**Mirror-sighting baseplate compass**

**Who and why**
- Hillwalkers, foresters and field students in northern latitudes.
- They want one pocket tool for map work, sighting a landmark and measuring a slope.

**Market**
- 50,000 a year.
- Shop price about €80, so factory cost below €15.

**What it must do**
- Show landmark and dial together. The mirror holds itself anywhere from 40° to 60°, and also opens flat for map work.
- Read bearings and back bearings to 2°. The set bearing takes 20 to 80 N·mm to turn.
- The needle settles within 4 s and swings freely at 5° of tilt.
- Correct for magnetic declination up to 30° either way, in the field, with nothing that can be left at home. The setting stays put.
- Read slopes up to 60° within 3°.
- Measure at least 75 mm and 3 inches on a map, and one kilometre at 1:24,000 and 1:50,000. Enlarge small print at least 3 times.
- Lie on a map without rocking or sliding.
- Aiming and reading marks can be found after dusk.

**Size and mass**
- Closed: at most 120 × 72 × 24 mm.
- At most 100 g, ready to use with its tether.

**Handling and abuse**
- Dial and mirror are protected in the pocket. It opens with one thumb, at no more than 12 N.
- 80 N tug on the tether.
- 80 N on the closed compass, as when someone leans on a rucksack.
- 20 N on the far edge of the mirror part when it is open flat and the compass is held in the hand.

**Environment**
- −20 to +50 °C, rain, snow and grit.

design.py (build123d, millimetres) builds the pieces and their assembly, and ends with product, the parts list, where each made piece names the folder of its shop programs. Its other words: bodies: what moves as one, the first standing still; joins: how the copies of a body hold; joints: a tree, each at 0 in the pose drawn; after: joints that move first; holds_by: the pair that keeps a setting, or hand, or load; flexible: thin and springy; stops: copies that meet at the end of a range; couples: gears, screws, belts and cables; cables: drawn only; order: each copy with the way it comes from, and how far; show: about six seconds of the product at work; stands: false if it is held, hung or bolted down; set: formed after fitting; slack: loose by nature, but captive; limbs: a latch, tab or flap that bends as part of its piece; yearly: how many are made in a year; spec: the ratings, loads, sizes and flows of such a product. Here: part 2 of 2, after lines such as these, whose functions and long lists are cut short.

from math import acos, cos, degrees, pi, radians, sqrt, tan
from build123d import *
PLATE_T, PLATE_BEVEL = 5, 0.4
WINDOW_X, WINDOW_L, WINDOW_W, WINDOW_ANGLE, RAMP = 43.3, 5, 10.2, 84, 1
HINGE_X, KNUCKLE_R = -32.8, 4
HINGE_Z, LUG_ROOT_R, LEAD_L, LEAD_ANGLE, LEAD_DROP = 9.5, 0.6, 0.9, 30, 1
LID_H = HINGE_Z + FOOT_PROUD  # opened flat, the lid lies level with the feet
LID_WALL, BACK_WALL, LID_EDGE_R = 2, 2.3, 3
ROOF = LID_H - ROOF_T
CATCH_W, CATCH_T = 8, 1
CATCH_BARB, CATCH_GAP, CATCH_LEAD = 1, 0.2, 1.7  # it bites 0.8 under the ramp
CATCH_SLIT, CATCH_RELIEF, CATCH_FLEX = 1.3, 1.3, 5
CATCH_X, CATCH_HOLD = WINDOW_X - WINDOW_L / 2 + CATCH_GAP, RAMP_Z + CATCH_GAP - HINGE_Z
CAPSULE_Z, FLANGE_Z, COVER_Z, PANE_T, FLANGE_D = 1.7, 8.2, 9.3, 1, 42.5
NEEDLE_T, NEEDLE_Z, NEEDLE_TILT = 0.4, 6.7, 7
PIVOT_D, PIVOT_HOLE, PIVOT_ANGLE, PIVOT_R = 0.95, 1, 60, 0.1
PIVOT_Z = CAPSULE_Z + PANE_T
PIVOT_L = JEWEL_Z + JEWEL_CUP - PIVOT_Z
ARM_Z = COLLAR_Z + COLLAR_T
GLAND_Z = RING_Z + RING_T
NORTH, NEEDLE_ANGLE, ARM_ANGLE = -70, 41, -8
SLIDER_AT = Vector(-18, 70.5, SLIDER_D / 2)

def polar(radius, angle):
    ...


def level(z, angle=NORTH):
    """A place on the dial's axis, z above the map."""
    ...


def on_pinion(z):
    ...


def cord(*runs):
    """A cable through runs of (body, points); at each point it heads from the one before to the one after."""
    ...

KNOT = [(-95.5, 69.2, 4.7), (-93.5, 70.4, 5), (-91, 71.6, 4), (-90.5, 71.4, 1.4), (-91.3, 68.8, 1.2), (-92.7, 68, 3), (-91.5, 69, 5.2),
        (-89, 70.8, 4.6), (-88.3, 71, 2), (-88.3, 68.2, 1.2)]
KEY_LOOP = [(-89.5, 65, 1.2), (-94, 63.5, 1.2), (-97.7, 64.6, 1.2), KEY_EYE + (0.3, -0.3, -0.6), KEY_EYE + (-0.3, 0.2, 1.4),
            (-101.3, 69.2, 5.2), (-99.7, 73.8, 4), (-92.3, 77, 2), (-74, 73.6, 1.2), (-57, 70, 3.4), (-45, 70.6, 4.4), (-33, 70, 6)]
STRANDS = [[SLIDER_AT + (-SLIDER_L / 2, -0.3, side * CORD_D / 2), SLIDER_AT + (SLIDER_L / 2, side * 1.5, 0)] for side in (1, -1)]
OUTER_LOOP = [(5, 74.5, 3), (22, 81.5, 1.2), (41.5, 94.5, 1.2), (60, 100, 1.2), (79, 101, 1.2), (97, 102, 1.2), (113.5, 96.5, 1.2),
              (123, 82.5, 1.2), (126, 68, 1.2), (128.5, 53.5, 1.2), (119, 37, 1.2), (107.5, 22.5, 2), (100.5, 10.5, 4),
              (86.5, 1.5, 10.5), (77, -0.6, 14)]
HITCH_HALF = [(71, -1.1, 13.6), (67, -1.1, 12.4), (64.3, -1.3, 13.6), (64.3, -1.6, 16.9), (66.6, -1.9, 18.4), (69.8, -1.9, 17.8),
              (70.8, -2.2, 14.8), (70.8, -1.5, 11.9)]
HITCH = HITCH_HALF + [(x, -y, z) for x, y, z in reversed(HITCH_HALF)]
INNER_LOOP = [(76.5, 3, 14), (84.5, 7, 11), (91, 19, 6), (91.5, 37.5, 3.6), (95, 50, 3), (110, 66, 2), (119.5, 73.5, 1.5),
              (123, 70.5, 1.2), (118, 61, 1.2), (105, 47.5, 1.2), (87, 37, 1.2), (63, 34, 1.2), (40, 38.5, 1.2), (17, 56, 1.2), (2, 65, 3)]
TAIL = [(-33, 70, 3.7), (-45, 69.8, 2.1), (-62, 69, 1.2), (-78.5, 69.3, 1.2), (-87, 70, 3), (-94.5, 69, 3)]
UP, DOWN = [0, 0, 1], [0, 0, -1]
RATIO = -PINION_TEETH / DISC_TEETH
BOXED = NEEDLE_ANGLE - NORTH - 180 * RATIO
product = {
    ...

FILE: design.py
    "pieces": {
        "Baseplate": {"folder": "baseplate", "material": "acrylic", "finish": "clear"},
        "Foot": {"folder": "foot", "material": "silicone", "finish": "#d2c996 rubber"},
        "Index mark": {"folder": "index_mark", "material": "PVC", "finish": "#e6e2c0 plastic"},
        "Sight mark": {"folder": "sight_mark", "material": "PVC", "finish": "#e6e2c0 plastic"},
        "Lid": {"folder": "lid", "material": "PA6-GF30", "finish": "#2b2d2e plastic"},
        "Catch cover": {"folder": "catch_cover", "material": "PC", "finish": "#2b2d2e plastic"},
        "Mirror": {"bought": "glass mirror 65.5 x 53.4 x 1, cut to shape", "material": "glass", "finish": "chrome", "grams": 8.5},
        "Hinge pin": {"folder": "hinge_pin", "material": "nickel silver", "finish": "nickel silver"},
        "Hinge O-ring": {"bought": "ORING 1.8x1.8", "material": "rubber EPDM"},
        "Disc O-ring": {"bought": "ORING 44x1.5, 40 Shore A", "material": "rubber EPDM"},
        "Retaining ring": {"folder": "retaining_ring", "material": "ABS", "finish": "#2b2d2e plastic"},
        "Wave spring": {"folder": "wave_spring", "material": "phosphor bronze", "finish": "bronze", "flexible": True},
        "Bezel": {"folder": "bezel", "material": "ASA", "finish": "#a4a898 plastic"},
        "Declination disc": {"folder": "declination_disc", "material": "PC", "finish": "clear"},
        "Pinion": {"folder": "pinion", "material": "brass C260", "finish": "brass"},
        "Capsule cup": {"folder": "capsule_cup", "material": "acrylic", "finish": "clear"},
        "Capsule cover": {"folder": "capsule_cover", "material": "acrylic", "finish": "clear"},
        "Fill plug": {"folder": "fill_plug", "material": "acrylic", "finish": "clear"},
        "Pivot": {"folder": "pivot", "material": "stainless steel 420", "finish": "stainless steel"},
        "Collar": {"folder": "collar", "material": "acrylic", "finish": "#b4b4ac plastic"},
        "Clinometer arm": {"folder": "clinometer_arm", "material": "PET", "finish": "clear"},
        "Clinometer bob": {"folder": "clinometer_bob", "material": "brass C260", "finish": "#c8301e paint"},
        "Needle": {"folder": "needle", "material": "spring steel", "finish": "#38353c paint"},
        "Hub": {"folder": "hub", "material": "brass C260", "finish": "brass", "set": True},
        "Jewel": {"bought": "sapphire vee jewel bearing 2 x 1.2", "material": "sapphire", "finish": "clear", "grams": 0.014},
        "Slider": {"folder": "slider", "material": "ASA", "finish": "#2b3230 plastic"},
        "Key": {"folder": "key", "material": "phosphor bronze", "finish": "#6b6662 metal"},
    },
    "bodies": {
        "lid": ["Lid-1"],
        "plate": ["Baseplate-1", "Foot-1", "Foot-2", "Foot-3", "Index mark-1", "Index mark-2"],
        # Wave spring and O-ring are not keyed and may slip on either face
        "dial": ["Bezel-1", "Retaining ring-1", "Wave spring-1", "Disc O-ring-1",
                 "Capsule cup-1", "Capsule cover-1", "Fill plug-1", "Pivot-1", "Collar-1"],
        "pinion": ["Pinion-1"],
        "disc": ["Declination disc-1"],
        "needle": ["Needle-1", "Hub-1", "Jewel-1"],
        "clinometer": ["Clinometer arm-1", "Clinometer bob-1"],
        "slider": ["Slider-1"],
    },
    "joins": [
        *[[f"Foot-{i}", "Baseplate-1", "snap"] for i in (1, 2, 3)],
        *[[f"Hinge pin-{i}", "Lid-1", "press"] for i in (1, 2)],
        ["Retaining ring-1", "Bezel-1", "snap"], ["Hub-1", "Needle-1", "stake"], ["Hub-1", "Jewel-1", "stake"],
        # Ultrasonic welds
        ["Capsule cover-1", "Capsule cup-1", "weld"], ["Fill plug-1", "Capsule cup-1", "weld"],
        # Elastic adhesive film, which lets the lid move against the glass; drawn without thickness
        ["Mirror-1", "Lid-1", "glue"], ["Sight mark-1", "Lid-1", "glue"], ["Catch cover-1", "Lid-1", "glue"],
        *[[f"Index mark-{i}", "Baseplate-1", "glue"] for i in (1, 2)],
        # Gap-filling acrylic cement
        ["Capsule cup-1", "Bezel-1", "glue"], ["Collar-1", "Capsule cup-1", "glue"],
        # Oil-proof epoxy
        ["Pivot-1", "Capsule cup-1", "glue"], ["Clinometer bob-1", "Clinometer arm-1", "glue"],
    ],
    "joints": [
        # No hand works the catch: the ramp cams it aside as the tab is lifted; both O-rings brake the hinge
        {"name": "open", "type": "hinge", "on": "lid", "moves": "plate", "at": [HINGE_X, 0, LID_H], "axis": [0, -1, 0],
         "range": [0, 180], "after": {"catch": CATCH_FLEX}, "holds_by": ["Hinge O-ring-1", "Baseplate-1"]},
        {"name": "bearing", "type": "hinge", "on": "plate", "moves": "dial", "at": level(PLATE_T).position, "axis": DOWN,
         "holds_by": ["Wave spring-1", "Baseplate-1"]},
        {"name": "pinion", "type": "hinge", "on": "dial", "moves": "pinion", "at": on_pinion(FLANGE_Z).position, "axis": DOWN},
        {"name": "declination", "type": "hinge", "on": "dial", "moves": "disc", "at": level(GLAND_Z).position, "axis": DOWN,
         "holds_by": ["Disc O-ring-1", "Declination disc-1"]},
        # It hangs loose on the pivot's ball tip, captive under the cover; its load is the earth's field
        {"name": "needle", "type": "ball", "on": "dial", "moves": "needle", "at": level(PIVOT_Z + PIVOT_L - PIVOT_R).position,
         "axis": DOWN, "range": [-NEEDLE_TILT, NEEDLE_TILT], "slack": True, "holds_by": "load"},
        # Its load is the bob's weight, with the compass on edge
        {"name": "slope", "type": "hinge", "on": "dial", "moves": "clinometer", "at": level(ARM_Z).position, "axis": DOWN,
         "holds_by": "load"},
        # It runs on the cord, not on the plate, all the way from knot to hitch, and stays by its pinch on the strands
        {"name": "slider", "type": "slide", "on": "plate", "moves": "slider", "at": SLIDER_AT, "axis": [1, 0, 0],
         "range": [-60, 230], "slack": True},
    ],
    "limbs": [{"name": "catch", "of": "Lid-1", "at": [CATCH_X + CATCH_T / 2, 0, LID_WALL], "axis": [0, 1, 0], "range": [0, CATCH_FLEX],
               "box": [[CATCH_X - CATCH_RELIEF, -WINDOW_W / 2, -HINGE_Z], [CATCH_X + 2 * CATCH_T, WINDOW_W / 2, ROOF - CATCH_GAP]]}],
    "stops": [{"joint": "open", "at": angle, "between": ["Baseplate-1", "Lid-1"]} for angle in (0, 180)],
    "couples": [{"follows": "declination", "drive": "pinion", "ratio": RATIO, "between": ["Declination disc-1", "Pinion-1"]}],
    "cables": [cord(("lid", KNOT + KEY_LOOP), ("slider", STRANDS[0]), ("plate", OUTER_LOOP + HITCH + INNER_LOOP),
                    ("slider", STRANDS[1][::-1]), ("lid", TAIL))],
    "order": [
        {"group": "needle", "steps": [{"put": ["Hub-1"]}, {"put": ["Jewel-1"], "from": DOWN, "travel": 5},
                                      {"put": ["Needle-1"], "from": UP, "travel": 5}]},
        {"group": "clinometer", "steps": [{"put": ["Clinometer arm-1"]}, {"put": ["Clinometer bob-1"], "from": UP, "travel": 5}]},
        # The needle goes in magnetised, and the oil is drawn in under vacuum before the plug; neither has a step
        {"group": "capsule", "steps": [
            {"put": ["Capsule cup-1"]},
            *[{"put": [name], "from": DOWN, "travel": 15} for name in ("Collar-1", "@clinometer", "Pivot-1", "@needle", "Capsule cover-1")],
            {"put": ["Fill plug-1"], "from": polar(1, -NORTH), "travel": 5}]},
        {"group": "dial", "steps": [{"put": ["Bezel-1"]}] + [
            {"put": [name], "from": UP, "travel": 15} for name in ("@capsule", "Pinion-1", "Declination disc-1", "Disc O-ring-1")]},
        {"group": "ring", "steps": [{"put": ["Retaining ring-1"]}, {"put": ["Wave spring-1"], "from": DOWN, "travel": 15}]},
        {"group": "lid", "steps": [{"put": ["Lid-1"]},
                                   {"put": ["Mirror-1", "Sight mark-1", "Hinge O-ring-1", "Hinge O-ring-2"], "from": UP, "travel": 20},
                                   {"put": ["Catch cover-1"], "from": DOWN, "travel": 20}]},
        {"put": ["Baseplate-1"]},
        {"put": ["Foot-1", "Foot-2", "Foot-3"], "from": UP, "travel": 10},
        {"put": ["Index mark-1", "Index mark-2"], "from": DOWN, "travel": 10},
        {"put": ["@dial"], "from": DOWN, "travel": 20},
        {"put": ["@ring"], "from": UP, "travel": 15},
        {"put": ["@lid"], "from": DOWN, "travel": 20},
        {"put": ["Hinge pin-1"], "from": [0, -1, 0], "travel": 35},
        {"put": ["Hinge pin-2"], "from": [0, 1, 0], "travel": 35},
        # Both are threaded on the cord, which is then knotted and hitched round the bridge
        {"put": ["Slider-1"], "from": [-1, 0, 0], "travel": 80},
        {"put": ["Key-1"], "from": UP, "travel": 20},
    ],
    "show": [
        {"move": {"catch": CATCH_FLEX, "slider": 5}, "seconds": 0.3},
        {"move": {"open": 50}, "seconds": 0.6},
        {"move": {"open": 180, "catch": 0, "needle.turn": 35}, "seconds": 1.1},
        {"move": {"needle.turn": -15}, "seconds": 0.6},
        {"move": {"needle.turn": 0}, "seconds": 0.5},
        {"move": {"pinion": 180}, "seconds": 0.9},
        {"move": {"bearing": BOXED, "needle.turn": -BOXED}, "seconds": 2},
    ],
    "stands": False,  # held in the hand
    "spec": {"grams": 82,  # without oil and cord
             "work": [{"drive": "pinion", "by": "finger", "out": "declination", "travel": 19}],  # through the key
             "loads": [{"on": "Baseplate-1", "newtons": 100, "way": [1, 0, 0], "at": HITCH_HALF[2]},  # a tug on the cord
                       {"in": "Capsule cup-1", "bar": 0.6}]},  # a short proof test; the oil presses with 0.2 bar at 60 C
}
